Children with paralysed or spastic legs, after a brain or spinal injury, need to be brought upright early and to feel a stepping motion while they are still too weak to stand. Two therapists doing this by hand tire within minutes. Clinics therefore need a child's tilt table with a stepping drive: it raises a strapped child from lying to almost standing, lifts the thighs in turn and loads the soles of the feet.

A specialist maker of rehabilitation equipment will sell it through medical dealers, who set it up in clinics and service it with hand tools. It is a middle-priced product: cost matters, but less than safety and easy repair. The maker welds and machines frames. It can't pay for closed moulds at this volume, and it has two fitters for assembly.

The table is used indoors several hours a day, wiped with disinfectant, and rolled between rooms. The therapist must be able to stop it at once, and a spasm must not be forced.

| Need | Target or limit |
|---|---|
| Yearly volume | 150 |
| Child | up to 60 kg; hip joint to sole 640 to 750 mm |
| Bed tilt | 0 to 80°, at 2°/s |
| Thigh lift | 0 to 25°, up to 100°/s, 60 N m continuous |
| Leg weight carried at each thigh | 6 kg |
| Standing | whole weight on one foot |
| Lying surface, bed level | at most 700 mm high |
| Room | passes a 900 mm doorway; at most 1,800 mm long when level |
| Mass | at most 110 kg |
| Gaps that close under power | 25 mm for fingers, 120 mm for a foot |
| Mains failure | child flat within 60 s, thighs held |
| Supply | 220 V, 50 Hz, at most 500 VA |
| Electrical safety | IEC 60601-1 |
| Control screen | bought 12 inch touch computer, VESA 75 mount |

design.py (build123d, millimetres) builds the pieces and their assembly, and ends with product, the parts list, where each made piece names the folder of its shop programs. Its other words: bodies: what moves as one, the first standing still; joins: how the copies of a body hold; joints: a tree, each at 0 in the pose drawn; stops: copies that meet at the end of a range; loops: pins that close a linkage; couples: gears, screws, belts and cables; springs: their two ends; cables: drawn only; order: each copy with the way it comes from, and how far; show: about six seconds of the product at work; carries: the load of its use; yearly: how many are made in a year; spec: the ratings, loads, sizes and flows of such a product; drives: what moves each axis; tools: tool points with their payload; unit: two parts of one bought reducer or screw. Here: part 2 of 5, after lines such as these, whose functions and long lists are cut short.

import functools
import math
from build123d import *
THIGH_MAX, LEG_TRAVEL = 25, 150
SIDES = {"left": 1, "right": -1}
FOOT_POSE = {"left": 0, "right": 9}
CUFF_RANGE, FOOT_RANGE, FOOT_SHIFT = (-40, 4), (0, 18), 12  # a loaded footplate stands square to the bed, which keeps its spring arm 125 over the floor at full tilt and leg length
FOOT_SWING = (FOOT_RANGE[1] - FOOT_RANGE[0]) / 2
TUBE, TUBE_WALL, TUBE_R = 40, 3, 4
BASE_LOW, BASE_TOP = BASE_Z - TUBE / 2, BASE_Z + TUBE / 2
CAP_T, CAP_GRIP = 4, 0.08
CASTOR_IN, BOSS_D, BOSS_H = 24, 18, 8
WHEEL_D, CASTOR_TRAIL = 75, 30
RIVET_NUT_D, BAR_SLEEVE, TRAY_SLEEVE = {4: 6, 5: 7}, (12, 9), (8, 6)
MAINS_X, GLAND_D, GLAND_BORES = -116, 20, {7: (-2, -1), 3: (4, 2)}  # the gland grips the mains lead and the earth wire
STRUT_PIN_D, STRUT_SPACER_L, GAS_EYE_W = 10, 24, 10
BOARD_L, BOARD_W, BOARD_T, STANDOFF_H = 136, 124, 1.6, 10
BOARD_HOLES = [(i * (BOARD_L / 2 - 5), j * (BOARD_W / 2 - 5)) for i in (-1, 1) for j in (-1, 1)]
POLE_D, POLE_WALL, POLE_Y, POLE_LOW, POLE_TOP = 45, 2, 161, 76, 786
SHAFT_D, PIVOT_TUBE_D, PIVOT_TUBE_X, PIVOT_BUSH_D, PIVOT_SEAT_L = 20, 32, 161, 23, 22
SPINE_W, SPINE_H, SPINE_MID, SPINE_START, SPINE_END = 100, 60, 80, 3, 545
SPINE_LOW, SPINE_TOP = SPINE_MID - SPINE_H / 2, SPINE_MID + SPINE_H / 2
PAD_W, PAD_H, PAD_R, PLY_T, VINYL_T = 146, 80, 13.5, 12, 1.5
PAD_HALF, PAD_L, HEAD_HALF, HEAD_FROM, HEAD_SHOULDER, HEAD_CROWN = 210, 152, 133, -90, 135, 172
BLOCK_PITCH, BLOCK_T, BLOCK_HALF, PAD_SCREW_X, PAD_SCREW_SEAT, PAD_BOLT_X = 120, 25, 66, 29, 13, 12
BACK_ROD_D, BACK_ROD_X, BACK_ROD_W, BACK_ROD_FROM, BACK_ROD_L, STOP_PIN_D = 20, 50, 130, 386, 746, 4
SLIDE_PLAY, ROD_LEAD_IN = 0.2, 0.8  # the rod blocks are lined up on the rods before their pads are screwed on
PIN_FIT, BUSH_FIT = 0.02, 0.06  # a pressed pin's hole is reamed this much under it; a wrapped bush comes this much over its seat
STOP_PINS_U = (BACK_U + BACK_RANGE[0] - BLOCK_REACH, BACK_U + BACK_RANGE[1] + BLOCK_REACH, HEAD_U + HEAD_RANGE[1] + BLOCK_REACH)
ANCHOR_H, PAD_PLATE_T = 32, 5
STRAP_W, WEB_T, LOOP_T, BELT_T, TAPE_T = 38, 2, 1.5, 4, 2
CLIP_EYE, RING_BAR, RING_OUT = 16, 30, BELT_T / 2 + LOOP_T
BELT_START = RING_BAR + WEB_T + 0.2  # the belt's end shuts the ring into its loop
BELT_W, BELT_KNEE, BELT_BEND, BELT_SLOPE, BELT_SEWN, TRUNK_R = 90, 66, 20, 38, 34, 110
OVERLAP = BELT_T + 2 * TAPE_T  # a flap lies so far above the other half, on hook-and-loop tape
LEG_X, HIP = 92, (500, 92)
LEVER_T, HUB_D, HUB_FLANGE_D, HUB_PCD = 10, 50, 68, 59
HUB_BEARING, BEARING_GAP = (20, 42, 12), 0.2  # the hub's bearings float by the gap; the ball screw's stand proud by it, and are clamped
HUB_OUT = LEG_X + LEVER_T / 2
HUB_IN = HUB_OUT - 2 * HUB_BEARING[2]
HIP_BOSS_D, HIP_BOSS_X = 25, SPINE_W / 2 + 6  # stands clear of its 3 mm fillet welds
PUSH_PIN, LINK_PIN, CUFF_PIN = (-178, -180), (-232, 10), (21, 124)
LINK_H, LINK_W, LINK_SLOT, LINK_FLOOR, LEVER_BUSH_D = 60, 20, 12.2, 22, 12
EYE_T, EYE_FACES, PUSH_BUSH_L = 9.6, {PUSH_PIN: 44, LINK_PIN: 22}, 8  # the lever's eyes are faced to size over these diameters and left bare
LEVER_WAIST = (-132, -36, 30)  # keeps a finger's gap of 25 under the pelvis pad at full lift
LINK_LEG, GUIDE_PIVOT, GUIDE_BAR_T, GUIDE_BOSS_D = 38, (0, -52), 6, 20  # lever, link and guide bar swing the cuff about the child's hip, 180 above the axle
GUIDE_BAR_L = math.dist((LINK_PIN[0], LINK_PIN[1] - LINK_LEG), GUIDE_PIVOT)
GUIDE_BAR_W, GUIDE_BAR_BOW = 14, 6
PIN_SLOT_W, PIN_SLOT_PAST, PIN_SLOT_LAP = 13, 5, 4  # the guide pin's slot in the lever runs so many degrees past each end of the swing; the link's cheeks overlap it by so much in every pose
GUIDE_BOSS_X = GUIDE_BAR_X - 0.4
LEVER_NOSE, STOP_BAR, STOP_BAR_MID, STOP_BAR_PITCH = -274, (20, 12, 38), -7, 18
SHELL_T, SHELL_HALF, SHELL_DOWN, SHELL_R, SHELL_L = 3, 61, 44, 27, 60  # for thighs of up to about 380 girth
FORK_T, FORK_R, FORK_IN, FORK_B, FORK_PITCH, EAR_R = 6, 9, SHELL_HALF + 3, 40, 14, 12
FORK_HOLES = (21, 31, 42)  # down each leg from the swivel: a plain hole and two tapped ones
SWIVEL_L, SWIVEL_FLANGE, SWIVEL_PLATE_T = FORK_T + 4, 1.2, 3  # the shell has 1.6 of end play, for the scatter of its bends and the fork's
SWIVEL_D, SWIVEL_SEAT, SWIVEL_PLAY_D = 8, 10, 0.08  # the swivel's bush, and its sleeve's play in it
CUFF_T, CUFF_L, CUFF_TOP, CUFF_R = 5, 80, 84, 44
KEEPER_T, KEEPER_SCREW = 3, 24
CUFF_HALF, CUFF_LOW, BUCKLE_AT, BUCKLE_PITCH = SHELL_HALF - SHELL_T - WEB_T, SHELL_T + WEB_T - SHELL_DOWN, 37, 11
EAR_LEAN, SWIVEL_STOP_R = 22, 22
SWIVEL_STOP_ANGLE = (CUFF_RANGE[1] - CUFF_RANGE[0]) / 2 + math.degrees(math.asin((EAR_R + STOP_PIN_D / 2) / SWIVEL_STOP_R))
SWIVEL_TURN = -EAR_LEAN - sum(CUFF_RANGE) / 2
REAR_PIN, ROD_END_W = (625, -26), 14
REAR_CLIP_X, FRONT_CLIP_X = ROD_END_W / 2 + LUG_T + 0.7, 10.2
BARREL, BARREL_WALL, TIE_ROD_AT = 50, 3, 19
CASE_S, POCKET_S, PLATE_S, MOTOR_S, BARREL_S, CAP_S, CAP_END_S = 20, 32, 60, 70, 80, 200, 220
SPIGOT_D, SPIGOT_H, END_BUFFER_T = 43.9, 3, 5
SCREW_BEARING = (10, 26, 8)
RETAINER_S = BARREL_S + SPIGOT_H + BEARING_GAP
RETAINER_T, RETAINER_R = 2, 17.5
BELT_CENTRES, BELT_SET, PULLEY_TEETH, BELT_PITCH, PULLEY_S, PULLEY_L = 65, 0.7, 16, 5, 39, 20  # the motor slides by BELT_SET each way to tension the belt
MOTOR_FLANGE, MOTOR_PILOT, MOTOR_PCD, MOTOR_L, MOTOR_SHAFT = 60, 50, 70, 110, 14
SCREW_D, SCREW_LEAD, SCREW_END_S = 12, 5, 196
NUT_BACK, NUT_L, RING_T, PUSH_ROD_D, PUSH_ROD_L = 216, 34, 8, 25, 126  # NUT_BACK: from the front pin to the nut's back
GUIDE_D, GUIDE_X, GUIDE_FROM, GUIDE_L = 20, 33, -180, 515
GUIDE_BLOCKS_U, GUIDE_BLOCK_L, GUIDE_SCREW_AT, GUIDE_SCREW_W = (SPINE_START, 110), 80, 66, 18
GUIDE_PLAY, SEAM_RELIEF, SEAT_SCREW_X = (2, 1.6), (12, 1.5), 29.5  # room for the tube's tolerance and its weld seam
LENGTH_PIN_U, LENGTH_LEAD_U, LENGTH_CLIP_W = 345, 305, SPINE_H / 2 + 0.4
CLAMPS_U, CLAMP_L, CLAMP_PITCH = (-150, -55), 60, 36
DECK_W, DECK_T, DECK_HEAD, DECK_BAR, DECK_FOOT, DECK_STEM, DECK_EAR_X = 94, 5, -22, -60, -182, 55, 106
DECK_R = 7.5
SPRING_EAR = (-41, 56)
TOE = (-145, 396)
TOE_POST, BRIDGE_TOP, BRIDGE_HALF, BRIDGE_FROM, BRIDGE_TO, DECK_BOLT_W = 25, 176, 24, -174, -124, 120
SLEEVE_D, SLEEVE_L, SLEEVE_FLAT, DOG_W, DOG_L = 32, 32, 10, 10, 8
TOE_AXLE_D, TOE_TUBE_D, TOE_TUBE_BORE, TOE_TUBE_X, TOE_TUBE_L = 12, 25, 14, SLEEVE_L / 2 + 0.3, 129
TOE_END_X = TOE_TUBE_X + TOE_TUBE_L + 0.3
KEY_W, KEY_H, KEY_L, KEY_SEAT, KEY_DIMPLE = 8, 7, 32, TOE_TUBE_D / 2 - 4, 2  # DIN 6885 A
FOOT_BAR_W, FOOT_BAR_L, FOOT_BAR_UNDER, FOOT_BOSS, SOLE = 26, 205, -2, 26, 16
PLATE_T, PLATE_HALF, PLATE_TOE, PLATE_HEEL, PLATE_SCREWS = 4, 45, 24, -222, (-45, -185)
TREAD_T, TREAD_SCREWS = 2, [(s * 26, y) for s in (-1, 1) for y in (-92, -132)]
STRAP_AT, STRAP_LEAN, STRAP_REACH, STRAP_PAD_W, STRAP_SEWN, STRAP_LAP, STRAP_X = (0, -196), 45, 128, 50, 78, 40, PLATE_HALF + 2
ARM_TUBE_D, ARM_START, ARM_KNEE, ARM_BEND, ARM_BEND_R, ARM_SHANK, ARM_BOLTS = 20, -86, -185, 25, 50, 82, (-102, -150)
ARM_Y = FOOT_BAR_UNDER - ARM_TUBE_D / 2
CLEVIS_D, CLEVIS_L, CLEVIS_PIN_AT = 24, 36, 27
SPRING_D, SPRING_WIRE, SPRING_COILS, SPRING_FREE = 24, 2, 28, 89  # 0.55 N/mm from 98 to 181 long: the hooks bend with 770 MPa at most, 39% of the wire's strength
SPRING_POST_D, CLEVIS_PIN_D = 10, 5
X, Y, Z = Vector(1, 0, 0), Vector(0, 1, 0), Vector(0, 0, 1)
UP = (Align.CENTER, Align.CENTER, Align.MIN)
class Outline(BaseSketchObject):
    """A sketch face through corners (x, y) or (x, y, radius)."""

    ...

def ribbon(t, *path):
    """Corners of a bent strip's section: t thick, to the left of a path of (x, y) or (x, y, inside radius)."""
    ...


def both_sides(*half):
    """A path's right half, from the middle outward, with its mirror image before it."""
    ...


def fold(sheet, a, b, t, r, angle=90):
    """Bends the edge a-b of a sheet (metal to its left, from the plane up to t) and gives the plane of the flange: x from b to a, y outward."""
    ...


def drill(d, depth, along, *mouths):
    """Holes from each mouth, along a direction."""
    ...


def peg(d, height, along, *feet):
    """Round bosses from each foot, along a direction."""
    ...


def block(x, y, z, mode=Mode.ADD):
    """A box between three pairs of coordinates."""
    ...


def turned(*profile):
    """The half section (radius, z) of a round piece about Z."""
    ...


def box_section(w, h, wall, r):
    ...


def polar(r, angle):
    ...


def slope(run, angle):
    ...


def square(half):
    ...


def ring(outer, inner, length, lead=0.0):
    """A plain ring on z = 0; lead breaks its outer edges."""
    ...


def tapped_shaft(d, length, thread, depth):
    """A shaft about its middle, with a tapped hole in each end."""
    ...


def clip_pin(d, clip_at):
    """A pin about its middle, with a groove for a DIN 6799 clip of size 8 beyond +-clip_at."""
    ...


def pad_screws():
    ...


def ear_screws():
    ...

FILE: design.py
def pad_plate(with_ears):  # lies on the board under the foam and takes the pad's screws; a screw beside each ear holds it down against the belt
    t, reach = PAD_PLATE_T, PAD_HALF - VINYL_T - 2 * PAD_PLATE_T
    with BuildPart() as piece:
        with BuildSketch():
            RectangleRounded(2 * PAD_SCREW_X + 20, BLOCK_PITCH + 20, 6)
            if with_ears:
                Rectangle(2 * reach, 30)
            with GridLocations(1, 76, 1, 2):
                RectangleRounded(36, 40, 6, mode=Mode.SUBTRACT)
        extrude(amount=t)
        drill(5, t, Z, *pad_screws(), *(ear_screws() if with_ears else ()))
        for s in (-1, 1) if with_ears else ():
            with BuildSketch(fold(Plane.XY, (s * reach, -s * 15), (s * reach, s * 15), t, t)):
                Outline((0, 0), (30, 0), (30, 20, 8), (0, 20, 8))
            extrude(amount=t)
            drill(5, t, -s * X, (s * (reach + 2 * t), 0, ANCHOR_H - PLY_T))
    return piece.part


def make_pad_plate():
    return pad_plate(True)


def make_head_plate():
    return pad_plate(False)


def webbing_loop(*path):
    """Webbing folded round a ring's bar at the start of a path; both its ends are sewn on the belt with a box stitch."""
    end = Vector(path[-1])
    with BuildPart() as piece:
        with BuildSketch(Plane.XZ):
            with BuildLine(mode=Mode.PRIVATE) as middle:
                FilletPolyline(*path, radius=BELT_BEND + BELT_T / 2) if len(path) > 2 else Line(*path)
            SlotArc(Wire(middle.edges()), BELT_T + 2 * LOOP_T)
            SlotArc(Wire(middle.edges()), BELT_T, mode=Mode.SUBTRACT)
            with Locations(Plane(end, end - Vector(path[-2]), Z)):
                Rectangle(2 * RING_OUT, 4 * RING_OUT, align=(Align.MIN, Align.CENTER), mode=Mode.SUBTRACT)
        extrude(amount=STRAP_W / 2, both=True)
    return piece.part


def belt_apex(s):
    """Where the slopes of the belt (-1) or of its flap (1) meet, on the outer face."""
    x = s * OVERLAP / 2 / polar(1, BELT_SLOPE)[1]
    return Vector(x, belt_knee().Y + slope(x - belt_knee().X, BELT_SLOPE))


def belt_knee():
    return Vector(-PAD_HALF - RING_OUT - BELT_T / 2, BELT_KNEE + slope(BELT_T / 2, (90 - BELT_SLOPE) / 2))


def trunk_centre():
    apex = belt_apex(-1)
    return Vector(apex.X, 0, apex.Y - (TRUNK_R + BELT_T) / polar(1, BELT_SLOPE)[0])


def belt_half(s):
    """From a ring up the pad's side, and taut over the trunk; wider where it bears."""
    r, knee, apex = TRUNK_R + (s > 0) * OVERLAP, belt_knee(), belt_apex(s)
    end = apex + Vector(polar(slope(r + BELT_T, BELT_SLOPE) + 8, -BELT_SLOPE))
    with BuildPart() as piece:
        with BuildSketch(Plane.XZ):
            Outline(*ribbon(BELT_T, (end.X, end.Y), (apex.X, apex.Y, r), (knee.X, knee.Y, BELT_BEND), (knee.X, BELT_START)))
        extrude(amount=BELT_W / 2, both=True)
        with BuildSketch(Location((knee.X, 0, knee.Y), (0, -BELT_SLOPE, 0))):
            for j in (-1, 1):
                Outline((BELT_SEWN + 50, j * (BELT_W / 2 + 1)), (BELT_SEWN + 6, j * STRAP_W / 2), (-40, j * STRAP_W / 2), (-40, j * (BELT_W / 2 + 1)))
        extrude(amount=40, both=True, mode=Mode.SUBTRACT)
    return piece.part


def make_trunk_belt():
    return belt_half(-1)


def make_belt_flap():
    return belt_half(1)


def make_belt_loop():
    knee = Vector(-PAD_HALF - RING_OUT, BELT_KNEE)
    return webbing_loop((knee.X, RING_BAR), knee, knee + Vector(polar(BELT_SEWN, BELT_SLOPE)))


def make_rod_block():
    """Two under each pad: (x, w) from the middle of its underside, thickness along Z."""
    high, rod = PAD_W - SPINE_TOP, BACK_ROD_W - SPINE_TOP
    with BuildPart() as piece:
        with BuildSketch():
            Outline((-BLOCK_HALF, 0, 5), (BLOCK_HALF, 0, 5), (BLOCK_HALF, high, 2), (-BLOCK_HALF, high, 2))
        extrude(amount=BLOCK_T)
        for s in (-1, 1):
            drill(BACK_ROD_D, BLOCK_T, Z, (s * BACK_ROD_X, rod, 0))
            drill(8, rod, Y, (s * BACK_ROD_X, 0, BLOCK_T / 2))
            drill(8, 26, Y, (s * PAD_BOLT_X, 0, BLOCK_T / 2))
            drill(5.5, high, Y, (s * PAD_SCREW_X, 0, BLOCK_T / 2))
            drill(10, PAD_SCREW_SEAT, Y, (s * PAD_SCREW_X, 0, BLOCK_T / 2))
        chamfer([edge for edge in piece.edges().filter_by(GeomType.CIRCLE) if abs(edge.radius - BACK_ROD_D / 2) < 0.01], ROD_LEAD_IN)
    return piece.part


def make_back_rod():
    with BuildPart() as piece:
        Cylinder((BACK_ROD_D - SLIDE_PLAY) / 2, BACK_ROD_L, align=UP)
        chamfer(piece.edges().filter_by(GeomType.CIRCLE), 1)
        drill(STOP_PIN_D - PIN_FIT, BACK_ROD_D, X, *[(-BACK_ROD_D / 2, 0, u - BACK_ROD_FROM) for u in STOP_PINS_U])
    return piece.part


# ================================================================ thigh levers and cuffs
def hub_screws():
    return [polar(HUB_PCD / 2, 45 + 90 * k) for k in range(4)]


def link_pin(lift):
    return Vector(LINK_PIN).rotate(Axis.Z, -lift)


def link_turn(lift):
    """How far the guide bar turns the link on its lever, toward the feet."""
    to_pivot = Vector(GUIDE_PIVOT) - link_pin(lift)
    corner = math.acos((LINK_LEG**2 + to_pivot.length**2 - GUIDE_BAR_L**2) / (2 * LINK_LEG * to_pivot.length))
    return math.degrees(math.atan2(to_pivot.Y, to_pivot.X) - corner) + 90 + lift


def link_swing():
    return round(link_turn(THIGH_MAX))


def lever_blank():
    """(u, w) about the hip axle. It has no opening that a finger could enter, and its head is round about the link's pin, so that the gap under the link stays the same."""
    pin_u, pin_w = PUSH_PIN
    head, nose_top, nose_low = LINK_FLOOR - 1, STOP_BAR_MID + STOP_BAR[2] / 2, STOP_BAR_MID - STOP_BAR[2] / 2
    brow = Vector(LINK_PIN) + Vector(polar(head, 55))
    with BuildPart() as piece:
        with BuildSketch():
            Outline((-8, 28), LEVER_WAIST, (brow.X, brow.Y), (LINK_PIN[0], nose_top), (LEVER_NOSE, nose_top), (LEVER_NOSE, nose_low, 3), (-250, -39, 8),
                    (pin_u - 9, pin_w - 16, 10), (pin_u + 13, pin_w - 11, 10), (pin_u + 16, -80, 30), (4, -33))
            Circle(HUB_FLANGE_D / 2)
            with Locations(LINK_PIN):
                Circle(head)
            with BuildLine():
                way_of_pin = CenterArc(LINK_PIN, LINK_LEG, -90 - PIN_SLOT_PAST, link_swing() + 2 * PIN_SLOT_PAST)
            SlotArc(way_of_pin, PIN_SLOT_W, mode=Mode.SUBTRACT)
        extrude(amount=LEVER_T)
        drill(HUB_D + 0.3, LEVER_T, Z, (0, 0, 0))
        drill(4.5, LEVER_T, Z, *hub_screws())
        drill(LEVER_BUSH_D, LEVER_T, Z, PUSH_PIN, LINK_PIN)
        drill(5, 16, X, *[(LEVER_NOSE, STOP_BAR_MID + s * STOP_BAR_PITCH / 2, LEVER_T / 2) for s in (-1, 1)])
    return piece.part


def make_thigh_lever():
    with BuildPart() as piece:
        add(lever_blank())
        for at, d in EYE_FACES.items():
            drill(d, (LEVER_T - EYE_T) / 2, Z, (*at, 0))
            drill(d, (LEVER_T - EYE_T) / 2, -Z, (*at, LEVER_T))
    return piece.part


def make_cuff_link():
    """(u, w) about its pin; it straddles the lever's end. Its cheeks end in a fan, which shuts the guide pin's slot from both sides through the whole swing."""
    fan, lap = link_swing() + PIN_SLOT_PAST + 2, PIN_SLOT_W / 2 + PIN_SLOT_LAP
    ends = [Vector(polar(LINK_LEG, s * fan - 90)) for s in (-1, 1)]
    back, front = ends[0] + Vector(polar(lap, 140)), ends[1] + X * lap
    with BuildPart() as piece:
        with BuildSketch():
            Outline((-18, LINK_H), (18, LINK_H), (20, 32, 30), (front.X, 8, 20), (front.X, front.Y), (0, -LINK_LEG), (back.X, back.Y), (-18, back.Y + slope(-18 - back.X, 50), 12))
            with BuildLine():
                way_of_slot = CenterArc((0, 0), LINK_LEG, -90 - fan, 2 * fan)
            SlotArc(way_of_slot, 2 * lap)
        extrude(amount=LINK_W / 2, both=True)
        with BuildSketch(Plane.YZ):
            SlotCenterPoint((-LINK_LEG, 0), (LINK_FLOOR, 0), LINK_SLOT)
        extrude(amount=50, both=True, mode=Mode.SUBTRACT)
        drill(STRUT_PIN_D, LINK_W, Z, (0, 0, -LINK_W / 2), (0, -LINK_LEG, -LINK_W / 2))
        drill(5, 16, -Y, *[(s * FORK_PITCH / 2, LINK_H, 0) for s in (-1, 1)])
    return piece.part


def make_guide_bar():  # from its pivot along X; bowed away from the pelvis pad, to leave a finger's gap
    eyes, half = ((0, 0), (GUIDE_BAR_L, 0)), GUIDE_BAR_W / 2
    with BuildPart() as piece:
        with BuildSketch():
            Outline(*ribbon(GUIDE_BAR_W, (0, -half), (GUIDE_BAR_L / 2, GUIDE_BAR_BOW - half, 200), (GUIDE_BAR_L, -half)))
            with Locations(*eyes):
                Circle(11)
        extrude(amount=GUIDE_BAR_T)
        drill(LEVER_BUSH_D, GUIDE_BAR_T, Z, *eyes)
    return piece.part


def make_guide_boss():  # welded under the spine
    return tapped_shaft(GUIDE_BOSS_D, 2 * GUIDE_BOSS_X, 8, 20)


def make_stop_bar():
    """The lever rests with it on the foot tie while the cylinder is unpinned; at work it stays 25 above."""
    with BuildPart() as piece:
        Box(*STOP_BAR)
        drill(5.5, STOP_BAR[0], X, *[(-STOP_BAR[0] / 2, 0, s * STOP_BAR_PITCH / 2) for s in (-1, 1)])
    return piece.part


def make_lever_hub():  # z = 0 is the lever's outer face
    bore, deep = HUB_BEARING[1] / 2, -2 * HUB_BEARING[2] - BEARING_GAP
    with BuildPart() as piece:
        revolve(turned((bore + 0.5, 0), (HUB_D / 2 - 0.5, 0), (HUB_D / 2, -0.5), (HUB_D / 2, -LEVER_T), (HUB_FLANGE_D / 2, -LEVER_T), (HUB_FLANGE_D / 2, -LEVER_T - 8), (HUB_D / 2, -LEVER_T - 8), (HUB_D / 2, deep - 4),
                       (bore - 3, deep - 4), (bore - 3, deep), (bore, deep), (bore, -0.5)), Axis.Z)
        drill(4, 8, -Z, *[(x, y, -LEVER_T) for x, y in hub_screws()])
    return piece.part


def make_hub_ring():  # keeps the bearings in the hub
    with BuildPart() as piece:
        with BuildSketch():
            Circle(HUB_FLANGE_D / 2)
            Circle(HUB_BEARING[1] / 2 - 3, mode=Mode.SUBTRACT)
            with Locations(*hub_screws()):
                Circle(2.25, mode=Mode.SUBTRACT)
        extrude(amount=RETAINER_T)
    return piece.part


def make_hub_spacer():
    return ring(26, SHAFT_D + 0.2, HUB_IN - HIP_BOSS_X, 0.5)


def make_hip_axle():  # ends short of the bearings, so that the washers clamp their inner rings
    return tapped_shaft(SHAFT_D - 0.02, 2 * HUB_OUT - 1, 8, 24)


def fork_holes():
    return [polar(r, -90 - EAR_LEAN) for r in FORK_HOLES]


def make_cuff_fork():
    """About the cuff's swivel axis."""
    t, u, low = FORK_T, -CUFF_PIN[0], LINK_H - CUFF_PIN[1]
    flat, root = FORK_IN - FORK_R, low + t + FORK_R
    du, dw = polar(EAR_R, -EAR_LEAN)
    knee = lambda s: (s * du - slope(34 + s * dw, EAR_LEAN), -34)
    with BuildPart() as piece:
        with BuildSketch(Plane.XY.offset(low)):
            with Locations((0, u)):
                Rectangle(2 * flat, FORK_B)
                with GridLocations(1, FORK_PITCH, 1, 2):
                    Circle(2.75, mode=Mode.SUBTRACT)
        extrude(amount=t)
        for s in (-1, 1):
            fold(Plane.XY.offset(low), (s * flat, u - s * FORK_B / 2), (s * flat, u + s * FORK_B / 2), t, FORK_R)
            with BuildSketch(Plane.YZ.offset(s * FORK_IN)):
                Outline((u - FORK_B / 2, root), (u + FORK_B / 2, root), (u + FORK_B / 2, root + 10), knee(1), (du, dw), (-du, -dw), knee(-1), (u - FORK_B / 2, root + 10))
                Circle(EAR_R)
                Circle(SWIVEL_SEAT / 2, mode=Mode.SUBTRACT)
            extrude(amount=s * t)
            for d, at in zip((4, 5, 5), fork_holes()):
                drill(d, t, s * X, (s * FORK_IN, *at))
    return piece.part


def make_cuff_shell():
    with BuildPart() as piece:
        with BuildSketch(Plane.XZ):
            Outline(*ribbon(SHELL_T, *both_sides((SHELL_HALF, -SHELL_DOWN, SHELL_R), (SHELL_HALF, 14))))
        extrude(amount=SHELL_L / 2, both=True)
        fillet(piece.edges().filter_by(Axis.X).group_by(Axis.Z)[-1], 16)
        drill(6.4, 2 * SHELL_HALF, X, (-SHELL_HALF, 0, 0))
        drill(STOP_PIN_D + 0.3, 2 * SHELL_HALF, X, *[(-SHELL_HALF, *at) for at in swivel_stops(SWIVEL_TURN)])  # the stop pins clock their plate in these
        drill(4.5, SHELL_T, Z, *[(x, y, -SHELL_DOWN) for x, y in square(KEEPER_SCREW)])
    return piece.part


def make_strap_keeper():  # screwed down over the cuff strap, which pulls on it and so on the shell
    with BuildPart() as piece:
        with BuildSketch():
            RectangleRounded(SHELL_L, SHELL_L, 4)
        extrude(amount=KEEPER_T)
        drill(4, KEEPER_T, Z, *square(KEEPER_SCREW))
    return piece.part


def make_swivel_sleeve():  # turns in the fork's bush, and its collar runs on the bush's flange
    r = (SWIVEL_D - SWIVEL_PLAY_D) / 2
    with BuildPart() as piece:
        revolve(turned((2.6, 0), (7, 0), (7, SWIVEL_FLANGE), (r, SWIVEL_FLANGE), (r, SWIVEL_L - 0.3), (r - 0.3, SWIVEL_L), (2.6, SWIVEL_L)), Axis.Z)
    return piece.part


def swivel_stops(turn=0):
    return [polar(SWIVEL_STOP_R, turn - 90 + s * SWIVEL_STOP_ANGLE) for s in (-1, 1)]


def make_swivel_plate():
    with BuildPart() as piece:
        with BuildSketch():
            (x, y), _ = swivel_stops()[::-1]
            Outline((0, 13, 9), (x + 15, y - 5.5, 5), (-x - 15, y - 5.5, 5))
            Circle(2.65, mode=Mode.SUBTRACT)
        extrude(amount=SWIVEL_PLATE_T)
        drill(STOP_PIN_D - PIN_FIT, SWIVEL_PLATE_T, Z, *swivel_stops())
    return piece.part


def make_cuff():
    """A padded band that opens under the buckle."""
    half, low, lips = CUFF_HALF, CUFF_LOW + KEEPER_T, BUCKLE_AT - BUCKLE_PITCH / 2
    bottom = SHELL_R - WEB_T - CUFF_T
    with BuildPart() as piece:
        with BuildSketch(Plane.XZ):
            Outline(*ribbon(CUFF_T, (half, lips + 0.5), (half, CUFF_TOP, CUFF_R - CUFF_T), (-half, CUFF_TOP, half - CUFF_T), (-half, low, bottom), (half, low, bottom), (half, lips - 0.5)))
        extrude(amount=CUFF_L / 2, both=True)
    return piece.part


def make_cuff_strap():
    half, low, bottom, out = CUFF_HALF, CUFF_LOW, SHELL_R - WEB_T, WEB_T + 2 * TAPE_T
    bar = lambda z: (half + 2 * WEB_T, 0, z)
    with BuildPart() as piece:
        with BuildSketch(Plane.XZ):
            Outline(*ribbon(WEB_T, (half, BUCKLE_AT - BUCKLE_PITCH), (half, low, bottom), (-half, low, bottom), (-half, CUFF_TOP, half), (half, CUFF_TOP, CUFF_R), (half, BUCKLE_AT)))
        extrude(amount=STRAP_W / 2, both=True)
        sewn, free = piece.faces().filter_by(Plane.XY).group_by(Axis.X)[-1].sort_by(Axis.Z)
        revolve(sewn, Axis(bar(BUCKLE_AT - BUCKLE_PITCH), Y), 290)
        revolve(free, Axis(bar(BUCKLE_AT), -Y), 180)
        with BuildSketch(Plane.XZ):
            Outline(*ribbon(WEB_T, (half - CUFF_R - 10, CUFF_TOP + out), (half + out, CUFF_TOP + out, CUFF_R + out), (half + out, BUCKLE_AT)))
        extrude(amount=STRAP_W / 2, both=True)
        drill(9, 2 * SHELL_HALF, X, (-SHELL_HALF, 0, 0))  # for the swivel nuts
    return piece.part


# ================================================================ electric cylinder: Z along its axis from the rear pin, the motor under it (-Y)
def tie_rods():
    return square(TIE_ROD_AT)


def motor_screws():
    return [(x, y - BELT_CENTRES) for x, y in (polar(MOTOR_PCD / 2, 45 + 90 * k) for k in range(4))]


def retainer_screws():
    return [polar(RETAINER_R, 90 * k) for k in range(4)]


def case_outline():
    half = BARREL / 2
    return (half, half, TUBE_R), (-half, half, TUBE_R), (-half, -BELT_CENTRES - 21, 21), (half, -BELT_CENTRES - 21, 21)


def make_belt_case():
    with BuildPart() as piece:
        with BuildSketch():
            Outline(*case_outline())
        extrude(amount=PLATE_S - CASE_S)
        with BuildSketch(Plane.XY.offset(POCKET_S - CASE_S)):
            with Locations((0, -BELT_CENTRES / 2)):
                SlotCenterToCenter(BELT_CENTRES + 2, 31, rotation=90)
        extrude(amount=PLATE_S, mode=Mode.SUBTRACT)
        drill(4.5, PLATE_S, Z, *tie_rods())
        drill(10, PLATE_S, Z, (0, 0, 0))
    return piece.part


def motor_plate_outline():
    half, wide, low = BARREL / 2, MOTOR_FLANGE / 2, -BELT_CENTRES - MOTOR_FLANGE / 2
    return [(s * x, y, r) for s in (1, -1) for x, y, r in ((half, half, TUBE_R), (half, -half - 2, 8), (wide, -half - 9, 4), (wide, low, 5))[::-s]]


def make_motor_plate():
    with BuildPart() as piece:
        with BuildSketch():
            Outline(*motor_plate_outline())
        extrude(amount=MOTOR_S - PLATE_S)
        with BuildSketch():
            RectangleRounded(BARREL, BARREL, TUBE_R)
        extrude(amount=BARREL_S - PLATE_S)
        top = BARREL_S + SPIGOT_H - PLATE_S
        peg(SPIGOT_D, top, Z, (0, 0, 0))
        drill(SCREW_BEARING[1], 2 * SCREW_BEARING[2] - BEARING_GAP, -Z, (0, 0, top))
        drill(21, top, Z, (0, 0, 0))
        with BuildSketch():
            with Locations((0, -BELT_CENTRES)):
                SlotCenterToCenter(2 * BELT_SET, MOTOR_PILOT + 0.1, rotation=90)
        extrude(amount=top, mode=Mode.SUBTRACT)
        drill(4.5, top, Z, *tie_rods())
        drill(4, top, Z, *motor_screws())
        drill(3, 10, -Z, *[(x, y, top) for x, y in retainer_screws()])
    return piece.part


def make_bearing_retainer():
    with BuildPart() as piece:
        with BuildSketch():
            Circle(21.5)
            Circle(10.5, mode=Mode.SUBTRACT)
            with Locations(*retainer_screws()):
                Circle(1.7, mode=Mode.SUBTRACT)
        extrude(amount=RETAINER_T)
    return piece.part


def make_pulley_spacer():
    return ring(15, SCREW_BEARING[0] + 0.1, RETAINER_S - 2 * SCREW_BEARING[2] - PULLEY_S - PULLEY_L)


def make_barrel():
    with BuildPart() as piece:
        extrude(box_section(BARREL, BARREL, BARREL_WALL, TUBE_R), CAP_S - BARREL_S)
    return piece.part


def make_barrel_cap():
    with BuildPart() as piece:
        with BuildSketch():
            RectangleRounded(BARREL, BARREL, TUBE_R)
        extrude(amount=CAP_END_S - CAP_S)
        peg(SPIGOT_D, SPIGOT_H, -Z, (0, 0, 0))
        drill(PUSH_ROD_D + 3, CAP_END_S, Z, (0, 0, -SPIGOT_H))
        drill(4, CAP_END_S, Z, *tie_rods())
    return piece.part


def make_guide_ring():
    return ring(SPIGOT_D - 0.2, 20.2, RING_T, 1)


def make_end_buffer():  # the lever's upper stop: the guide ring meets it 1 deg past the highest lift
    return ring(SPIGOT_D - 2, PUSH_ROD_D + 4, END_BUFFER_T)


def make_rest_buffer():  # the lever's lower stop: the ball nut meets it 1 deg under the lever's rest, where no finger reaches
    return ring(28, 18, END_BUFFER_T)


def make_push_rod():
    """From its rear end. It is screwed to the ball nut and the clevis with thread lock, and so keeps the nut from turning."""
    r, end = PUSH_ROD_D / 2 - 0.02, PUSH_ROD_L + 20
    with BuildPart() as piece:
        revolve(turned((10, 0), (r - 0.5, 0), (r, 0.5), (r, PUSH_ROD_L - 1), (r - 1, PUSH_ROD_L), (5, PUSH_ROD_L), (5, end - 1), (4, end), (0, end), (0, 70), (6.5, 70), (6.5, 16), (10, 16)), Axis.Z)
    return piece.part


def make_rear_pin():
    return clip_pin(STRUT_PIN_D - 0.05, REAR_CLIP_X)


def make_front_pin():
    return clip_pin(STRUT_PIN_D - 0.05, FRONT_CLIP_X)

# ================================================================ leg length
def make_guide_block():  # lies loosely in the spine until it is screwed to the left and the lower wall; Y is down
    wall, floor = SPINE_W / 2 - TUBE_WALL, SPINE_H / 2 - TUBE_WALL
    right, top, (r, deep) = GUIDE_PLAY[0] - wall, GUIDE_PLAY[1] - floor, SEAM_RELIEF
    with BuildPart() as piece:
        with BuildSketch():
            Outline((right, top, 4), (wall, top, 4), (wall, floor, 4), (right, floor, 4))
            with Locations((0, top - r + deep), (0, floor + r - deep), (wall + r - deep, 0)):
                Circle(r, mode=Mode.SUBTRACT)
            Circle(19, mode=Mode.SUBTRACT)
            with GridLocations(2 * GUIDE_X, 1, 2, 1):
                Circle(GUIDE_D / 2 + 0.075, mode=Mode.SUBTRACT)
        extrude(amount=GUIDE_BLOCK_L)
        drill(5, 18, -X, *[(wall, s * GUIDE_SCREW_W, GUIDE_SCREW_AT) for s in (-1, 1)])
        drill(5, 14, -Y, *[(s * SEAT_SCREW_X, floor, GUIDE_BLOCK_L / 2) for s in (-1, 1)])
    return piece.part


def make_length_pin():
    return clip_pin(STRUT_PIN_D - 0.05, LENGTH_CLIP_W)


def clamp_screws_u():
    return [u + s * CLAMP_PITCH / 2 for u in CLAMPS_U for s in (-1, 1)]


def make_guide_rod():
    with BuildPart() as piece:
        Cylinder(GUIDE_D / 2 - 0.02, GUIDE_L, align=UP)
        chamfer(piece.edges().filter_by(GeomType.CIRCLE), 1)
        drill(6, GUIDE_D, Y, *[(0, -GUIDE_D / 2, u - GUIDE_FROM) for u in clamp_screws_u()])
    return piece.part


def make_rod_clamp():
    """Under the foot deck: holds both guide rods, and the rod of the length actuator."""
    top = DECK_W - SPINE_MID
    with BuildPart() as piece:
        with BuildSketch():
            Outline((-48, top, 1), (48, top, 1), (48, -top - 4, 10), (-48, -top - 4, 10))
            with GridLocations(GUIDE_X, 1, 3, 1):
                Circle(GUIDE_D / 2, mode=Mode.SUBTRACT)
        extrude(amount=CLAMP_L)
        drill(6.6, top, -Y, *[(i * GUIDE_X, top, (CLAMP_L + j * CLAMP_PITCH) / 2) for i in (-1, 1) for j in (-1, 1)], (0, top, (CLAMP_L + CLAMP_PITCH) / 2))
        drill(6, top + 4, -Y, (0, 0, (CLAMP_L + CLAMP_PITCH) / 2))
    return piece.part


def make_foot_deck():
    """A tee with two ears for the springs; z = 0 is its underside, y is u."""
    t, r, ear, foot = DECK_T, DECK_R, DECK_EAR_X - DECK_R, DECK_FOOT + DECK_R
    with BuildPart() as piece:
        with BuildSketch():
            Outline(*both_sides((DECK_STEM, foot), (DECK_STEM, DECK_BAR, 16), (ear, DECK_BAR), (ear, DECK_HEAD)))
            with Locations(*[(s * GUIDE_X, u) for s in (-1, 1) for u in clamp_screws_u()], (0, clamp_screws_u()[-1])):
                Circle(3.3, mode=Mode.SUBTRACT)
        extrude(amount=t)
        wide, drop = DECK_HEAD - DECK_BAR, DECK_W - SPRING_EAR[1] - r
        for s in (-1, 1):
            with BuildSketch(fold(Plane.XY, *[(s * ear, DECK_BAR), (s * ear, DECK_HEAD)][::s], t, r, -90)):
                Outline((0, 0), (wide, 0), (wide, 12), (wide / 2 + 8, drop + 10, 9), (wide / 2 - 8, drop + 10, 9), (0, 12))
            extrude(amount=t)
            drill(6.6, t, s * X, (s * DECK_EAR_X, SPRING_EAR[0], SPRING_EAR[1] - DECK_W))
        with BuildSketch(fold(Plane.XY, (-DECK_STEM, foot), (DECK_STEM, foot), t, r)):
            Outline((0, 0), (2 * DECK_STEM, 0), (2 * DECK_STEM, 24, 4), (0, 24, 4))
        extrude(amount=t)
        drill(9, t, -Y, (0, DECK_FOOT, DECK_BOLT_W - DECK_W))
    return piece.part


def make_spring_post():
    """The spring's hook lies in its groove."""
    hook = DECK_EAR_X - LEG_X
    with BuildPart() as piece:
        revolve(turned((3, 0), (7, 0), (7, hook - 2), (SPRING_POST_D / 2, hook - 2), (SPRING_POST_D / 2, hook + 2), (7, hook + 2), (7, hook + 4.5), (6.5, hook + 5), (3, hook + 5)), Axis.Z)
    return piece.part


def make_post_bridge():
    """Stands on the deck and steadies the toe post."""
    with BuildPart() as piece:
        with BuildSketch(Plane.XZ.offset(TOE[0] - BRIDGE_FROM)):
            Outline(*ribbon(3, *both_sides((BRIDGE_HALF, BRIDGE_TOP - DECK_W - DECK_T, 3), (BRIDGE_HALF, 0))[::-1]))
        extrude(amount=BRIDGE_FROM - BRIDGE_TO)
        with BuildSketch():
            RectangleRounded(TOE_POST + 0.4, TOE_POST + 0.4, 3)
        extrude(amount=BRIDGE_TOP, mode=Mode.SUBTRACT)
    return piece.part


def make_toe_post():
    with BuildPart() as piece:
        extrude(box_section(TOE_POST, TOE_POST, TUBE_WALL, TUBE_R), TOE[1] - SLEEVE_FLAT - DECK_W - DECK_T)
    return piece.part


def make_post_spacer():
    return ring(16, 8, TOE[0] - TOE_POST / 2 - DECK_FOOT)


def make_toe_sleeve():
    """About the toe axis (Z); X is u and Y is w. The dogs on its ends stop the toe tubes, and carry a child who stands on one foot."""
    with BuildPart() as piece:
        Cylinder(SLEEVE_D / 2, SLEEVE_L + 2 * DOG_L)
        chamfer(piece.edges().filter_by(GeomType.CIRCLE), 1)
        Cylinder(TOE_AXLE_D / 2, SLEEVE_L + 2 * DOG_L, mode=Mode.SUBTRACT)
        for s in (-1, 1):
            with BuildSketch(Plane.XY.offset(s * SLEEVE_L / 2)):
                Circle(SLEEVE_D)
                Rectangle(SLEEVE_D + 2, DOG_W, rotation=sum(FOOT_RANGE) / 2, mode=Mode.SUBTRACT)
            extrude(amount=s * DOG_L, mode=Mode.SUBTRACT)
        block((-20, 20), (-20, -SLEEVE_FLAT), (-TOE_POST / 2 - 1, TOE_POST / 2 + 1), Mode.SUBTRACT)
        drill(5.5, SLEEVE_D / 2, -X, (0, 0, 0))
    return piece.part


def make_toe_axle():
    with BuildPart() as piece:
        add(tapped_shaft(TOE_AXLE_D - 0.04, 2 * TOE_END_X, 6, 18))
        drill(5, TOE_AXLE_D, X, (-TOE_AXLE_D / 2, 0, 0))
    return piece.part


def make_toe_tube():
    """From its inner end, whose jaws swing between the sleeve's dogs; the foot's key slides in the groove on -X."""
    with BuildPart() as piece:
        add(ring(TOE_TUBE_D - 0.05, TOE_TUBE_BORE - 1, TOE_TUBE_L, 0.5))
        drill(TOE_TUBE_BORE, DOG_L + 16, Z, (0, 0, 0))
        drill(TOE_TUBE_BORE, 15, -Z, (0, 0, TOE_TUBE_L))
        with BuildSketch():
            for s in (-1, 1):
                Rectangle(2 * TOE_TUBE_D, DOG_W, rotation=s * FOOT_SWING)
        extrude(amount=DOG_L, mode=Mode.SUBTRACT)
        with BuildSketch(Plane.YZ.offset(-KEY_SEAT)):
            with Locations((0, LEG_X - TOE_TUBE_X)):
                SlotOverall(KEY_L + 2 * FOOT_SHIFT, KEY_W + 0.1, rotation=90)
        extrude(amount=-KEY_H, mode=Mode.SUBTRACT)
    return piece.part


def make_foot_key():  # the clamp lever's point sits in its dimple and presses it on the toe tube
    with BuildPart() as piece:
        with BuildSketch():
            SlotOverall(KEY_L, KEY_W)
        extrude(amount=KEY_H)
        drill(6, KEY_DIMPLE, -Z, (0, 0, KEY_H))
    return piece.part


def make_toe_cap():
    return ring(TOE_TUBE_D + 1, 6.4, 4, 1)


# ================================================================ feet: about the toe axis, Y out of the sole toward the hip, the heel toward -Z
def make_foot_bar():
    """(y, z) about the toe axis; its width along Z."""
    with BuildPart() as piece:
        with BuildSketch():
            Outline((SOLE, SOLE, SOLE), (-8, SOLE, 10), (-FOOT_BOSS, 8, 3), (-FOOT_BOSS, -8, 3), (FOOT_BAR_UNDER, -26, 12), (FOOT_BAR_UNDER, -FOOT_BAR_L, 4), (SOLE, -FOOT_BAR_L, 1))
            Circle(TOE_TUBE_D / 2, mode=Mode.SUBTRACT)
            Rectangle(KEY_SEAT + KEY_H + 0.3, KEY_W + 0.1, align=(Align.MAX, Align.CENTER), mode=Mode.SUBTRACT)
        extrude(amount=FOOT_BAR_W)
        drill(8, FOOT_BOSS, -X, (0, 0, FOOT_BAR_W / 2))
        drill(6, SOLE - FOOT_BAR_UNDER, X, *[(FOOT_BAR_UNDER, z, FOOT_BAR_W / 2) for z in ARM_BOLTS])
        drill(4, SOLE - FOOT_BAR_UNDER, X, *[(FOOT_BAR_UNDER, z, FOOT_BAR_W / 2) for z in PLATE_SCREWS])
    return piece.part


def make_footplate():
    """Flat: y runs to the toes, z = 0 is its underside; two tabs for the strap hang down at the heel."""
    t, r, edge, y = PLATE_T, 5, PLATE_HALF - PLATE_T - 3, STRAP_AT[1]
    with BuildPart() as piece:
        with BuildSketch():
            Outline(*both_sides((edge, PLATE_HEEL, 6), (edge, y + 22), (PLATE_HALF, y + 40), (PLATE_HALF, PLATE_TOE, 36)))
        extrude(amount=t)
        for s in (-1, 1):
            with BuildSketch(fold(Plane.XY, *[(s * edge, y - 16), (s * edge, y + 16)][::s], t, r, -90)):
                Outline((0, 0), (32, 0), (32, 22, 8), (0, 22, 8))
            extrude(amount=t)
            drill(5.5, t, s * X, (s * (edge + r), y, STRAP_AT[0] - SOLE))
        with Locations(*[(0, z, t) for z in PLATE_SCREWS]):
            CounterSinkHole(2.25, 4.5, counter_sink_angle=90)
        drill(5, t, Z, *TREAD_SCREWS)
    return piece.part


def make_tread():
    with BuildPart() as piece:
        with BuildSketch():
            Outline(*both_sides((PLATE_HALF - 13, PLATE_HEEL + 8, 18), (PLATE_HALF - 13, PLATE_HEEL + 86, 8), (PLATE_HALF - 3, PLATE_HEEL + 104, 8), (PLATE_HALF - 3, PLATE_TOE - 3, 33)))
            with Locations(*TREAD_SCREWS):
                Circle(3.75, mode=Mode.SUBTRACT)
        extrude(amount=TREAD_T)
    return piece.part


def make_heel_cup():
    """Stands on the footplate."""
    half = PLATE_HALF - PLATE_T - 4
    with BuildPart() as piece:
        with BuildSketch():
            Outline(*ribbon(2, *both_sides((half, 0, 20), (half, 80))))
        extrude(amount=30)
        with BuildSketch(Plane.YZ):
            Outline((34, 30), (80, 8), (80, 30))
        extrude(amount=half, both=True, mode=Mode.SUBTRACT)
    return piece.part


def instep():
    """Centre and inner radius of the foot strap's arch."""
    r = STRAP_X + LOOP_T - OVERLAP / 2
    return Vector(-OVERLAP / 2, 0, STRAP_REACH - OVERLAP / 2 - r), r


def strap_half(s):
    """The strap (-1) or its flap (1), from a ring over the instep along Z, and on past the crown."""
    centre, r = instep()
    x, r = -STRAP_X - LOOP_T, r + (s > 0) * OVERLAP
    top, reach = centre.Z + r, slope(r, STRAP_LAP / 2)
    run, fall = polar(reach + 5, STRAP_LAP)
    with BuildPart() as piece:
        with BuildSketch(Plane.XZ):
            Outline(*ribbon(BELT_T, (x, BELT_START), (x, top, r), (x + r + reach, top, r), (x + r + reach + run, top - fall)))
        extrude(amount=STRAP_PAD_W / 2, both=True)
    return piece.part


def make_foot_strap():
    return strap_half(-1)


def make_strap_flap():
    return strap_half(1)


def make_strap_loop():
    return webbing_loop((-STRAP_X - RING_OUT, RING_BAR), (-STRAP_X - RING_OUT, STRAP_SEWN))


def arm_end():
    """Where the spring arm ends, Z along it."""
    y, z = polar(ARM_SHANK, -90 - ARM_BEND)
    return Location(Plane((0, ARM_Y + y, ARM_KNEE + z), X, (0, y, z)))


def make_spring_arm():
    with BuildPart() as piece:
        with BuildLine(Plane.YZ):
            FilletPolyline((ARM_Y, ARM_START), (ARM_Y, ARM_KNEE), (arm_end().position.Y, arm_end().position.Z), radius=ARM_BEND_R)
        with BuildSketch(Plane.XY.offset(ARM_START)):
            with Locations((0, ARM_Y)):
                Circle(ARM_TUBE_D / 2)
                Circle(ARM_TUBE_D / 2 - 2, mode=Mode.SUBTRACT)
        sweep()
        drill(6.6, ARM_TUBE_D, -Y, *[(0, FOOT_BAR_UNDER, z) for z in ARM_BOLTS])
    return piece.part


def make_arm_plug():  # fills the spring arm where its screws clamp it
    with BuildPart() as piece:
        with Locations((0, 0, ARM_BOLTS[1] - 10)):
            Cylinder(ARM_TUBE_D / 2 - 2.15, ARM_BOLTS[0] - ARM_BOLTS[1] + 20, align=UP)
        chamfer(piece.edges().filter_by(GeomType.CIRCLE), 0.5)
        drill(6.6, ARM_TUBE_D, Y, *[(0, -ARM_TUBE_D / 2, z) for z in ARM_BOLTS])
    return piece.part


def make_spring_clevis():
    r, spigot = CLEVIS_D / 2, ARM_TUBE_D / 2 - 2.1
    with BuildPart() as piece:
        revolve(turned((0, -12), (spigot - 0.5, -12), (spigot, -11.5), (spigot, 0), (r, 0), (r, CLEVIS_L - 2), (r - 2, CLEVIS_L), (0, CLEVIS_L)), Axis.Z)
        block((-3, 3), (-r, r), (CLEVIS_PIN_AT - 13, CLEVIS_L), Mode.SUBTRACT)
        drill(CLEVIS_PIN_D - PIN_FIT, CLEVIS_D, X, (-r, 0, CLEVIS_PIN_AT))
    return piece.part


def spring_ends(side):
    """The crowns of a foot spring's loops, behind post and pin, in the bed's frame."""
    s = SIDES[side]
    post, pin = Vector(s * LEG_X, *SPRING_EAR), (Location((s * LEG_X, *TOE), (FOOT_POSE[side], 0, 0)) * arm_end() * Location((0, 0, CLEVIS_PIN_AT))).position
    along = (pin - post).normalized()
    return post - along * (SPRING_POST_D + SPRING_WIRE) / 2, pin + along * (CLEVIS_PIN_D + SPRING_WIRE) / 2


def spring_length(side):
    a, b = spring_ends(side)
    return round((b - a).length, 2)


def foot_spring(side):
    return ring(SPRING_D, SPRING_D - 2 * SPRING_WIRE, spring_length(side))


def make_left_foot_spring():
    return foot_spring("left")


def make_right_foot_spring():
    return foot_spring("right")


def make_control_board():
    with BuildPart() as piece:
        with BuildSketch():
            Rectangle(BOARD_L, BOARD_W)
            with Locations(*BOARD_HOLES):
                Circle(1.6, mode=Mode.SUBTRACT)
        extrude(amount=BOARD_T)
    return piece.part


# ================================================================ bought units
CASTOR_H = BASE_LOW - BOSS_H
WHEEL_AT = (CASTOR_TRAIL, 0, WHEEL_D / 2 - CASTOR_H)
STRUT_SHORT = 340  # the actuator, from eye to eye with the bed level; 80 deg take 173 of its stroke
GAS_SHORT, GAS_BODY = 330, 235  # with a stroke of 195, the gas springs have 10 in hand at each end


def make_castor_stem():  # M12 stem
    with BuildPart() as piece:
        revolve(turned((0, 18), (6, 18), (6, 0), (10, 0), (10, -9), (6, -9), (6, -30), (8, -30), (8, -34), (0, -34)), Axis.Z)
    return piece.part


def make_castor_fork():
    x, _, z = WHEEL_AT
    with BuildPart() as piece:
        revolve(turned((0, -9.1), (15, -9.1, 2), (15, -15), (14.4, -15.5), (15, -16), (15, -56, 6), (0, -56)), Axis.Z)
        peg(WHEEL_D - 5, 18, Y, (x, -9, z))
        with BuildSketch(Plane.XZ):  # brake pedal
            Outline((x + 20, z + 8), (x + 40, z + 13), (x + 58, z + 15, 1.5), (x + 58, z + 19, 1.5), (x + 38, z + 19), (x + 18, z + 18))
        extrude(amount=8, both=True)
        with BuildSketch(Plane.XY.offset(z + 14.5)):
            with Locations((x + 49, 0)):
                RectangleRounded(22, 28, 6)
        extrude(amount=5)
        with BuildSketch(Plane.XY.offset(z + 19.5)):  # its ribs
            with Locations((x + 49, 0)), GridLocations(6, 1, 3, 1):
                SlotOverall(20, 2.5, rotation=90)
        extrude(amount=1.2)
        for s in (-1, 1):
            drill(WHEEL_D + 3, 20, s * Y, (x, s * 9, z))
        drill(8.1, 20, Y, (x, -10, z))
        revolve(turned((0, 0), (6.05, 0), (6.05, -29.95), (8.1, -29.95), (8.1, -34.05), (0, -34.05)), Axis.Z, mode=Mode.SUBTRACT)
    return piece.part


def make_castor_wheels():
    r = WHEEL_D / 2
    half = [(4, 9.2), (r, 9.2, 3), (r, 26, 4), (r - 5, 26), (r - 5, 25), (r - 6, 25), (r - 6, 27, 1), (0, 29)]
    with BuildPart() as piece:
        revolve(turned(*half, *[(c[0], -c[1], *c[2:]) for c in half[::-1]]), Axis.Z)
    return piece.part


def tube_cap(w, h):
    with BuildPart() as piece:
        with BuildSketch():
            RectangleRounded(w, h, TUBE_R)
        extrude(amount=CAP_T)
        fillet(piece.faces().sort_by(Axis.Z)[-1].edges(), 2)
        extrude(box_section(w - 2 * TUBE_WALL + CAP_GRIP, h - 2 * TUBE_WALL + CAP_GRIP, 1.5, 2), -7)
    return piece.part


def make_pole_foot_cap():
    with BuildPart() as piece:
        r = POLE_D / 2 - POLE_WALL + CAP_GRIP / 2
        revolve(turned((0, 0), (r - 2, 0), (r - 2, 9), (r - 0.6, 9), (r, 7), (r, 0), (POLE_D / 2, 0), (POLE_D / 2, -3, 1.5), (0, -3)), Axis.Z)
    return piece.part


def screw_shank(d, length):
    revolve(turned((0, 0), (d / 2, 0), (d / 2, 0.12 * d - length), (0.38 * d, -length), (0, -length)), Axis.Z)


def hex_socket(across, z, depth):
    with BuildSketch(Plane.XY.offset(z), mode=Mode.PRIVATE) as socket:
        RegularPolygon(across / 2, 6, major_radius=False)
    extrude(socket.sketch, -depth, mode=Mode.SUBTRACT)


@functools.cache
def button_screw(d, length):
    """ISO 7380"""
    across, high = {3: 5.7, 4: 7.6, 5: 9.5, 6: 10.5, 8: 14, 10: 17.5}[d], 0.55 * d
    with BuildPart() as piece:
        revolve(turned((0, 0), (across / 2, 0), (across / 2, 0.15 * high), (0.45 * across, 0.45 * high, 0.4 * d), (0.25 * across, high), (0, high)), Axis.Z)
        screw_shank(d, length)
        hex_socket(0.62 * d, high, 0.6 * high)
    return piece.part


@functools.cache
def cap_screw(d, length):
    """ISO 4762"""
    with BuildPart() as piece:
        peg({4: 7, 5: 8.5, 6: 10, 8: 13}[d], d, Z, (0, 0, 0))
        screw_shank(d, length)
        hex_socket(0.78 * d, d, 0.55 * d)
    return piece.part


def countersunk_screw(d, length):
    """ISO 10642"""
    with BuildPart() as piece:
        revolve(turned((0, 0), (1.12 * d, 0), (d / 2, -0.62 * d), (0, -0.62 * d)), Axis.Z)
        screw_shank(d, length)
        hex_socket(0.62 * d, 0, 0.44 * d)
    return piece.part


def set_screw(d, length):
    """ISO 4026, and threaded rod"""
    with BuildPart() as piece:
        screw_shank(d, length)
        hex_socket(d / 2, 0, 0.39 * d)
    return piece.part


def nut(d, across, high):
    with BuildPart() as piece:
        with BuildSketch():
            RegularPolygon(across / 2, 6, major_radius=False)
            Circle(d / 2, mode=Mode.SUBTRACT)
        extrude(amount=high)
    return piece.part


def clinch_nut(d, shank, body):
    with BuildPart() as piece:
        revolve(turned((d / 2, -0.9), (shank / 2, -0.9), (shank / 2, 0), (body / 2, 0), (body / 2, 2), (d / 2, 2)), Axis.Z)
    return piece.part


def dowel(d, length):
    with BuildPart() as piece:
        Cylinder(d / 2, length, align=UP)
        chamfer(piece.edges().filter_by(GeomType.CIRCLE), 0.1 * d)
    return piece.part


def make_e_clip():  # DIN 6799 size 8
    with BuildPart() as piece:
        with BuildSketch():
            Circle(8)
            Circle(4, mode=Mode.SUBTRACT)
            Outline((0, -3.3), (9, -3.3), (9, 3.3), (0, 3.3), mode=Mode.SUBTRACT)
        extrude(amount=1)
    return piece.part


def flanged_bush(bore, seat, length, flange):
    r, t = (seat + BUSH_FIT) / 2, (seat - bore) / 2
    with BuildPart() as piece:
        revolve(turned((bore / 2, t), (flange / 2, t), (flange / 2, 0), (r, 0), (r, t + 0.5 - length), (r - 0.4, t - length), (bore / 2, t - length)), Axis.Z)
    return piece.part


def rivet_nut(d):
    return ring(RIVET_NUT_D[d], d, 2 * d + 2)


def grommet(hole, t):
    with BuildPart() as piece:
        r = hole / 2
        revolve(turned((r - 2, -2), (r + 2, -2, 1), (r + 2, 0), (r, 0), (r, t), (r + 1, t), (r, t + 2), (r - 2, t + 2)), Axis.Z)
    return piece.part


def p_clip(loop, screw):
    """About its screw; the loop lies along X and the cables run along Y."""
    with BuildPart() as piece:
        with BuildSketch(Plane.XZ):
            Outline((-6, 0), (loop[0], 0), (loop[0], 2), (-6, 2))
            with Locations(loop):
                Circle(loop[1])
                Circle(loop[1] - 1.5, mode=Mode.SUBTRACT)
        extrude(amount=6, both=True)
        drill(screw + 0.5, 2, Z, (0, 0, 0))
    return piece.part


def make_mains_gland():  # M20 x 1.5, with an insert for two leads
    with BuildPart() as piece:
        add(nut(GLAND_D, 24, 5))
        revolve(turned((0, 21), (11, 21, 5), (11, 5), (GLAND_D / 2, 5), (GLAND_D / 2, -9), (0, -9)), Axis.Z)
        for d, at in GLAND_BORES.items():
            drill(d, 30, Z, (*at, -9))
    return piece.part


def make_ring_clip():
    """Folded round its ring; about its screw, with Y along the belt."""
    with BuildPart() as piece:
        with BuildSketch():
            Outline((-16, -13, 6), (16, -13, 6), (16, CLIP_EYE), (-16, CLIP_EYE))
        extrude(amount=3)
        peg(2 * RING_OUT, 32, X, (-16, CLIP_EYE, RING_OUT))
        drill(BELT_T + 0.1, 32, X, (-16, CLIP_EYE, RING_OUT))
        drill(5.3, 3, Z, (0, 0, 0))
    return piece.part


def make_shoulder_screw():  # ISO 7379, from the end of its shoulder
    with BuildPart() as piece:
        revolve(turned((0, 15), (7.5, 15), (8, 14.5), (8, 8), (4.98, 8), (4.98, 0), (0, 0)), Axis.Z)
        screw_shank(8, 13)
        hex_socket(5, 15, 4)
    return piece.part


def make_earth_stud():
    with BuildPart() as piece:
        peg(6.5, 1, Z, (0, 0, 0))
        peg(5, 8, Z, (0, 0, 0))
    return piece.part


def clamp_lever(stud, reach, point=0, rise=12):
    """An M8 stud under z = 0, with a dog point if asked; the handle points along X."""
    with BuildPart() as piece:
        revolve(turned((0, 17), (7, 17, 3), (8, 5), (6.5, 4), (6.5, 0), (0, 0)), Axis.Z)
        with BuildSketch(Plane.XZ):
            Outline((0, 8), (14, 10), (reach, 7 + slope(reach, rise), 2.5), (reach, 14 + slope(reach, rise), 3), (0, 16))
        extrude(amount=4.5, both=True)
        screw_shank(8, stud - point)
        if point:
            peg(5.5, stud, -Z, (0, 0, 0))
    return piece.part


def eye(d, width, bore, neck, reach):
    """An eye about X at the origin, with a neck along Z."""
    peg(d, width, X, (-width / 2, 0, 0))
    block((-width / 2, width / 2), (-neck / 2, neck / 2), (0, reach))
    drill(bore, width, X, (-width / 2, 0, 0))


def make_tilt_actuator():
    """Gear housing and motor, from the lower eye."""
    with BuildPart() as piece:
        with BuildSketch(Plane.XY.offset(23)):
            Outline((30, 23, 18), (-30, 23, 18), (-30, -82, 28), (30, -82, 28))
        extrude(amount=55)
        fillet(piece.edges().filter_by(Plane.XY), 4)
        peg(56, 100, Z, (0, -52, 78))
        fillet(piece.edges().sort_by(Axis.Z)[-1], 8)
        peg(14, 8, X, (30, -52, 50))
        eye(26, 25, STRUT_PIN_D + 0.05, 22, 24)
    return piece.part


def make_tilt_actuator_tube():
    return ring(40, 25.1, STRUT_SHORT - 78 - 34, 1)


def make_tilt_actuator_rod():
    with BuildPart() as piece:
        peg(25, STRUT_SHORT - 100, -Z, (0, 0, -18))
        eye(26, 25, STRUT_PIN_D + 0.05, 20, -20)
    return piece.part


def make_gas_spring():
    with BuildPart() as piece:
        revolve(turned((0, 22), (14, 22, 5), (14, GAS_BODY, 3), (7.05, GAS_BODY), (7.05, 26), (0, 26)), Axis.Z)
        eye(20, GAS_EYE_W, STRUT_PIN_D + 0.05, 12, 23)
    return piece.part


def make_gas_spring_rod():
    with BuildPart() as piece:
        peg(14, GAS_SHORT - 44, -Z, (0, 0, -18))
        eye(20, GAS_EYE_W, STRUT_PIN_D + 0.05, 12, -19)
    return piece.part


def make_length_actuator():
    """From its rear pin; Z points to the head."""
    with BuildPart() as piece:
        revolve(turned((0, 11), (11, 11, 3), (11, -14), (18.8, -14, 3), (18.8, -335, 2), (10, -335), (10, -130), (0, -130)), Axis.Z)
        drill(STRUT_PIN_D + 0.05, 22, Y, (0, -11, 0))
    return piece.part


def make_length_actuator_rod():
    with BuildPart() as piece:
        peg(GUIDE_D - 0.1, 255, Z, (0, 0, -10))
        drill(6.1, GUIDE_D, Y, (0, -GUIDE_D / 2, 0))
    return piece.part


def make_servo_motor():  # 60 mm flange, 50 pilot, 70 bolt circle; brake and encoder lie in its rear end
    with BuildPart() as piece:
        with BuildSketch():
            RectangleRounded(MOTOR_FLANGE, MOTOR_FLANGE, 4)
        extrude(amount=7)
        with BuildSketch():
            Rectangle(MOTOR_FLANGE, MOTOR_FLANGE)
            with PolarLocations(MOTOR_PCD / 2 + 4, 4, 45):
                Circle(9, mode=Mode.SUBTRACT)
        extrude(amount=MOTOR_L)
        peg(MOTOR_PILOT - 0.03, 3, -Z, (0, 0, 0))
        peg(12, 8, Z, (-11, 16, MOTOR_L), (11, 16, MOTOR_L))  # sockets for power with brake, and for the encoder
        drill(5.5, 7, Z, *[(x, y + BELT_CENTRES) for x, y in motor_screws()])
        drill(MOTOR_SHAFT + 0.06, 80, Z, (0, 0, -3))
        drill(31, 50.1, Z, (0, 0, 14.95))
    return piece.part


def make_servo_rotor():
    with BuildPart() as piece:
        peg(MOTOR_SHAFT, 106, Z, (0, 0, -30))
        peg(30, 50, Z, (0, 0, 15))
        block((MOTOR_SHAFT / 2 - 0.5, 9), (-5, 5), (-30, -20), Mode.SUBTRACT)
    return piece.part


def make_ball_screw():
    """From the cylinder's rear pin."""
    r = SCREW_BEARING[0] / 2
    with BuildPart() as piece:
        revolve(turned((0, PULLEY_S - 5.5), (4, PULLEY_S - 5.5), (4, PULLEY_S + 0.5), (r, PULLEY_S + 0.5), (r, RETAINER_S), (7, RETAINER_S), (7, RETAINER_S + 5), (SCREW_D / 2, RETAINER_S + 5), (SCREW_D / 2, SCREW_END_S), (0, SCREW_END_S)), Axis.Z)
        block((r - 0.5, 9), (-5, 5), (PULLEY_S, PULLEY_S + 8), Mode.SUBTRACT)
    return piece.part


def make_ball_nut():  # nose M20 x 1
    with BuildPart() as piece:
        revolve(turned((SCREW_D / 2 + 0.03, 0), (13, 0), (13, NUT_L), (10, NUT_L), (10, NUT_L + RING_T + 10), (SCREW_D / 2 + 0.03, NUT_L + RING_T + 10)), Axis.Z)
    return piece.part


PULLEY_R = PULLEY_TEETH * BELT_PITCH / math.pi / 2 - 0.57


def pulley(bore):
    with BuildPart() as piece:
        with BuildSketch():
            Circle(PULLEY_R)
            with PolarLocations(PULLEY_R - 0.5, PULLEY_TEETH):
                Circle(1.55, mode=Mode.SUBTRACT)
        extrude(amount=PULLEY_L)
        peg(25, 7, Z, (0, 0, 0))
        peg(29, 1, Z, (0, 0, 7), (0, 0, PULLEY_L - 1))
        drill(bore, PULLEY_L, Z, (0, 0, 0))
        drill(4, 14, X, (0, 0, 3.5))
    return piece.part


def make_belt():
    with BuildPart() as piece:
        with BuildSketch():
            with Locations((0, -BELT_CENTRES / 2)):
                SlotCenterToCenter(BELT_CENTRES, 2 * PULLEY_R + 3.4, rotation=90)
                SlotCenterToCenter(BELT_CENTRES, 2 * PULLEY_R, rotation=90, mode=Mode.SUBTRACT)
        extrude(amount=9)
    return piece.part


def make_rod_end():
    with BuildPart() as piece:
        peg(10, POCKET_S - 12, Z, (0, 0, 10))
        eye(26, ROD_END_W, STRUT_PIN_D + 0.03, 10, 12)
    return piece.part


def make_rod_clevis():  # DIN 71752 G10 x 20
    with BuildPart() as piece:
        block((-10, 10), (-10, 10), (-27, 12))
        fillet(piece.edges().filter_by(Axis.X).group_by(Axis.Z)[-1], 7)
        peg(18, 13, -Z, (0, 0, -27))
        block((-5.125, 5.125), (-10, 10), (-20, 12), Mode.SUBTRACT)
        drill(STRUT_PIN_D, 20, X, (-10, 0, 0))
        drill(10, 20, Z, (0, 0, -40))
    return piece.part


def wire_loop(near, far):
    """A steel loop for 38 mm webbing, with its bars at these y."""
    with BuildPart() as piece:
        with BuildLine():
            FilletPolyline((-22.5, near), (22.5, near), (22.5, far), (-22.5, far), radius=3.5, close=True)
        with BuildSketch(Plane.YZ):
            with Locations((near, 0)):
                Circle(WEB_T)
        sweep()
    return piece.part
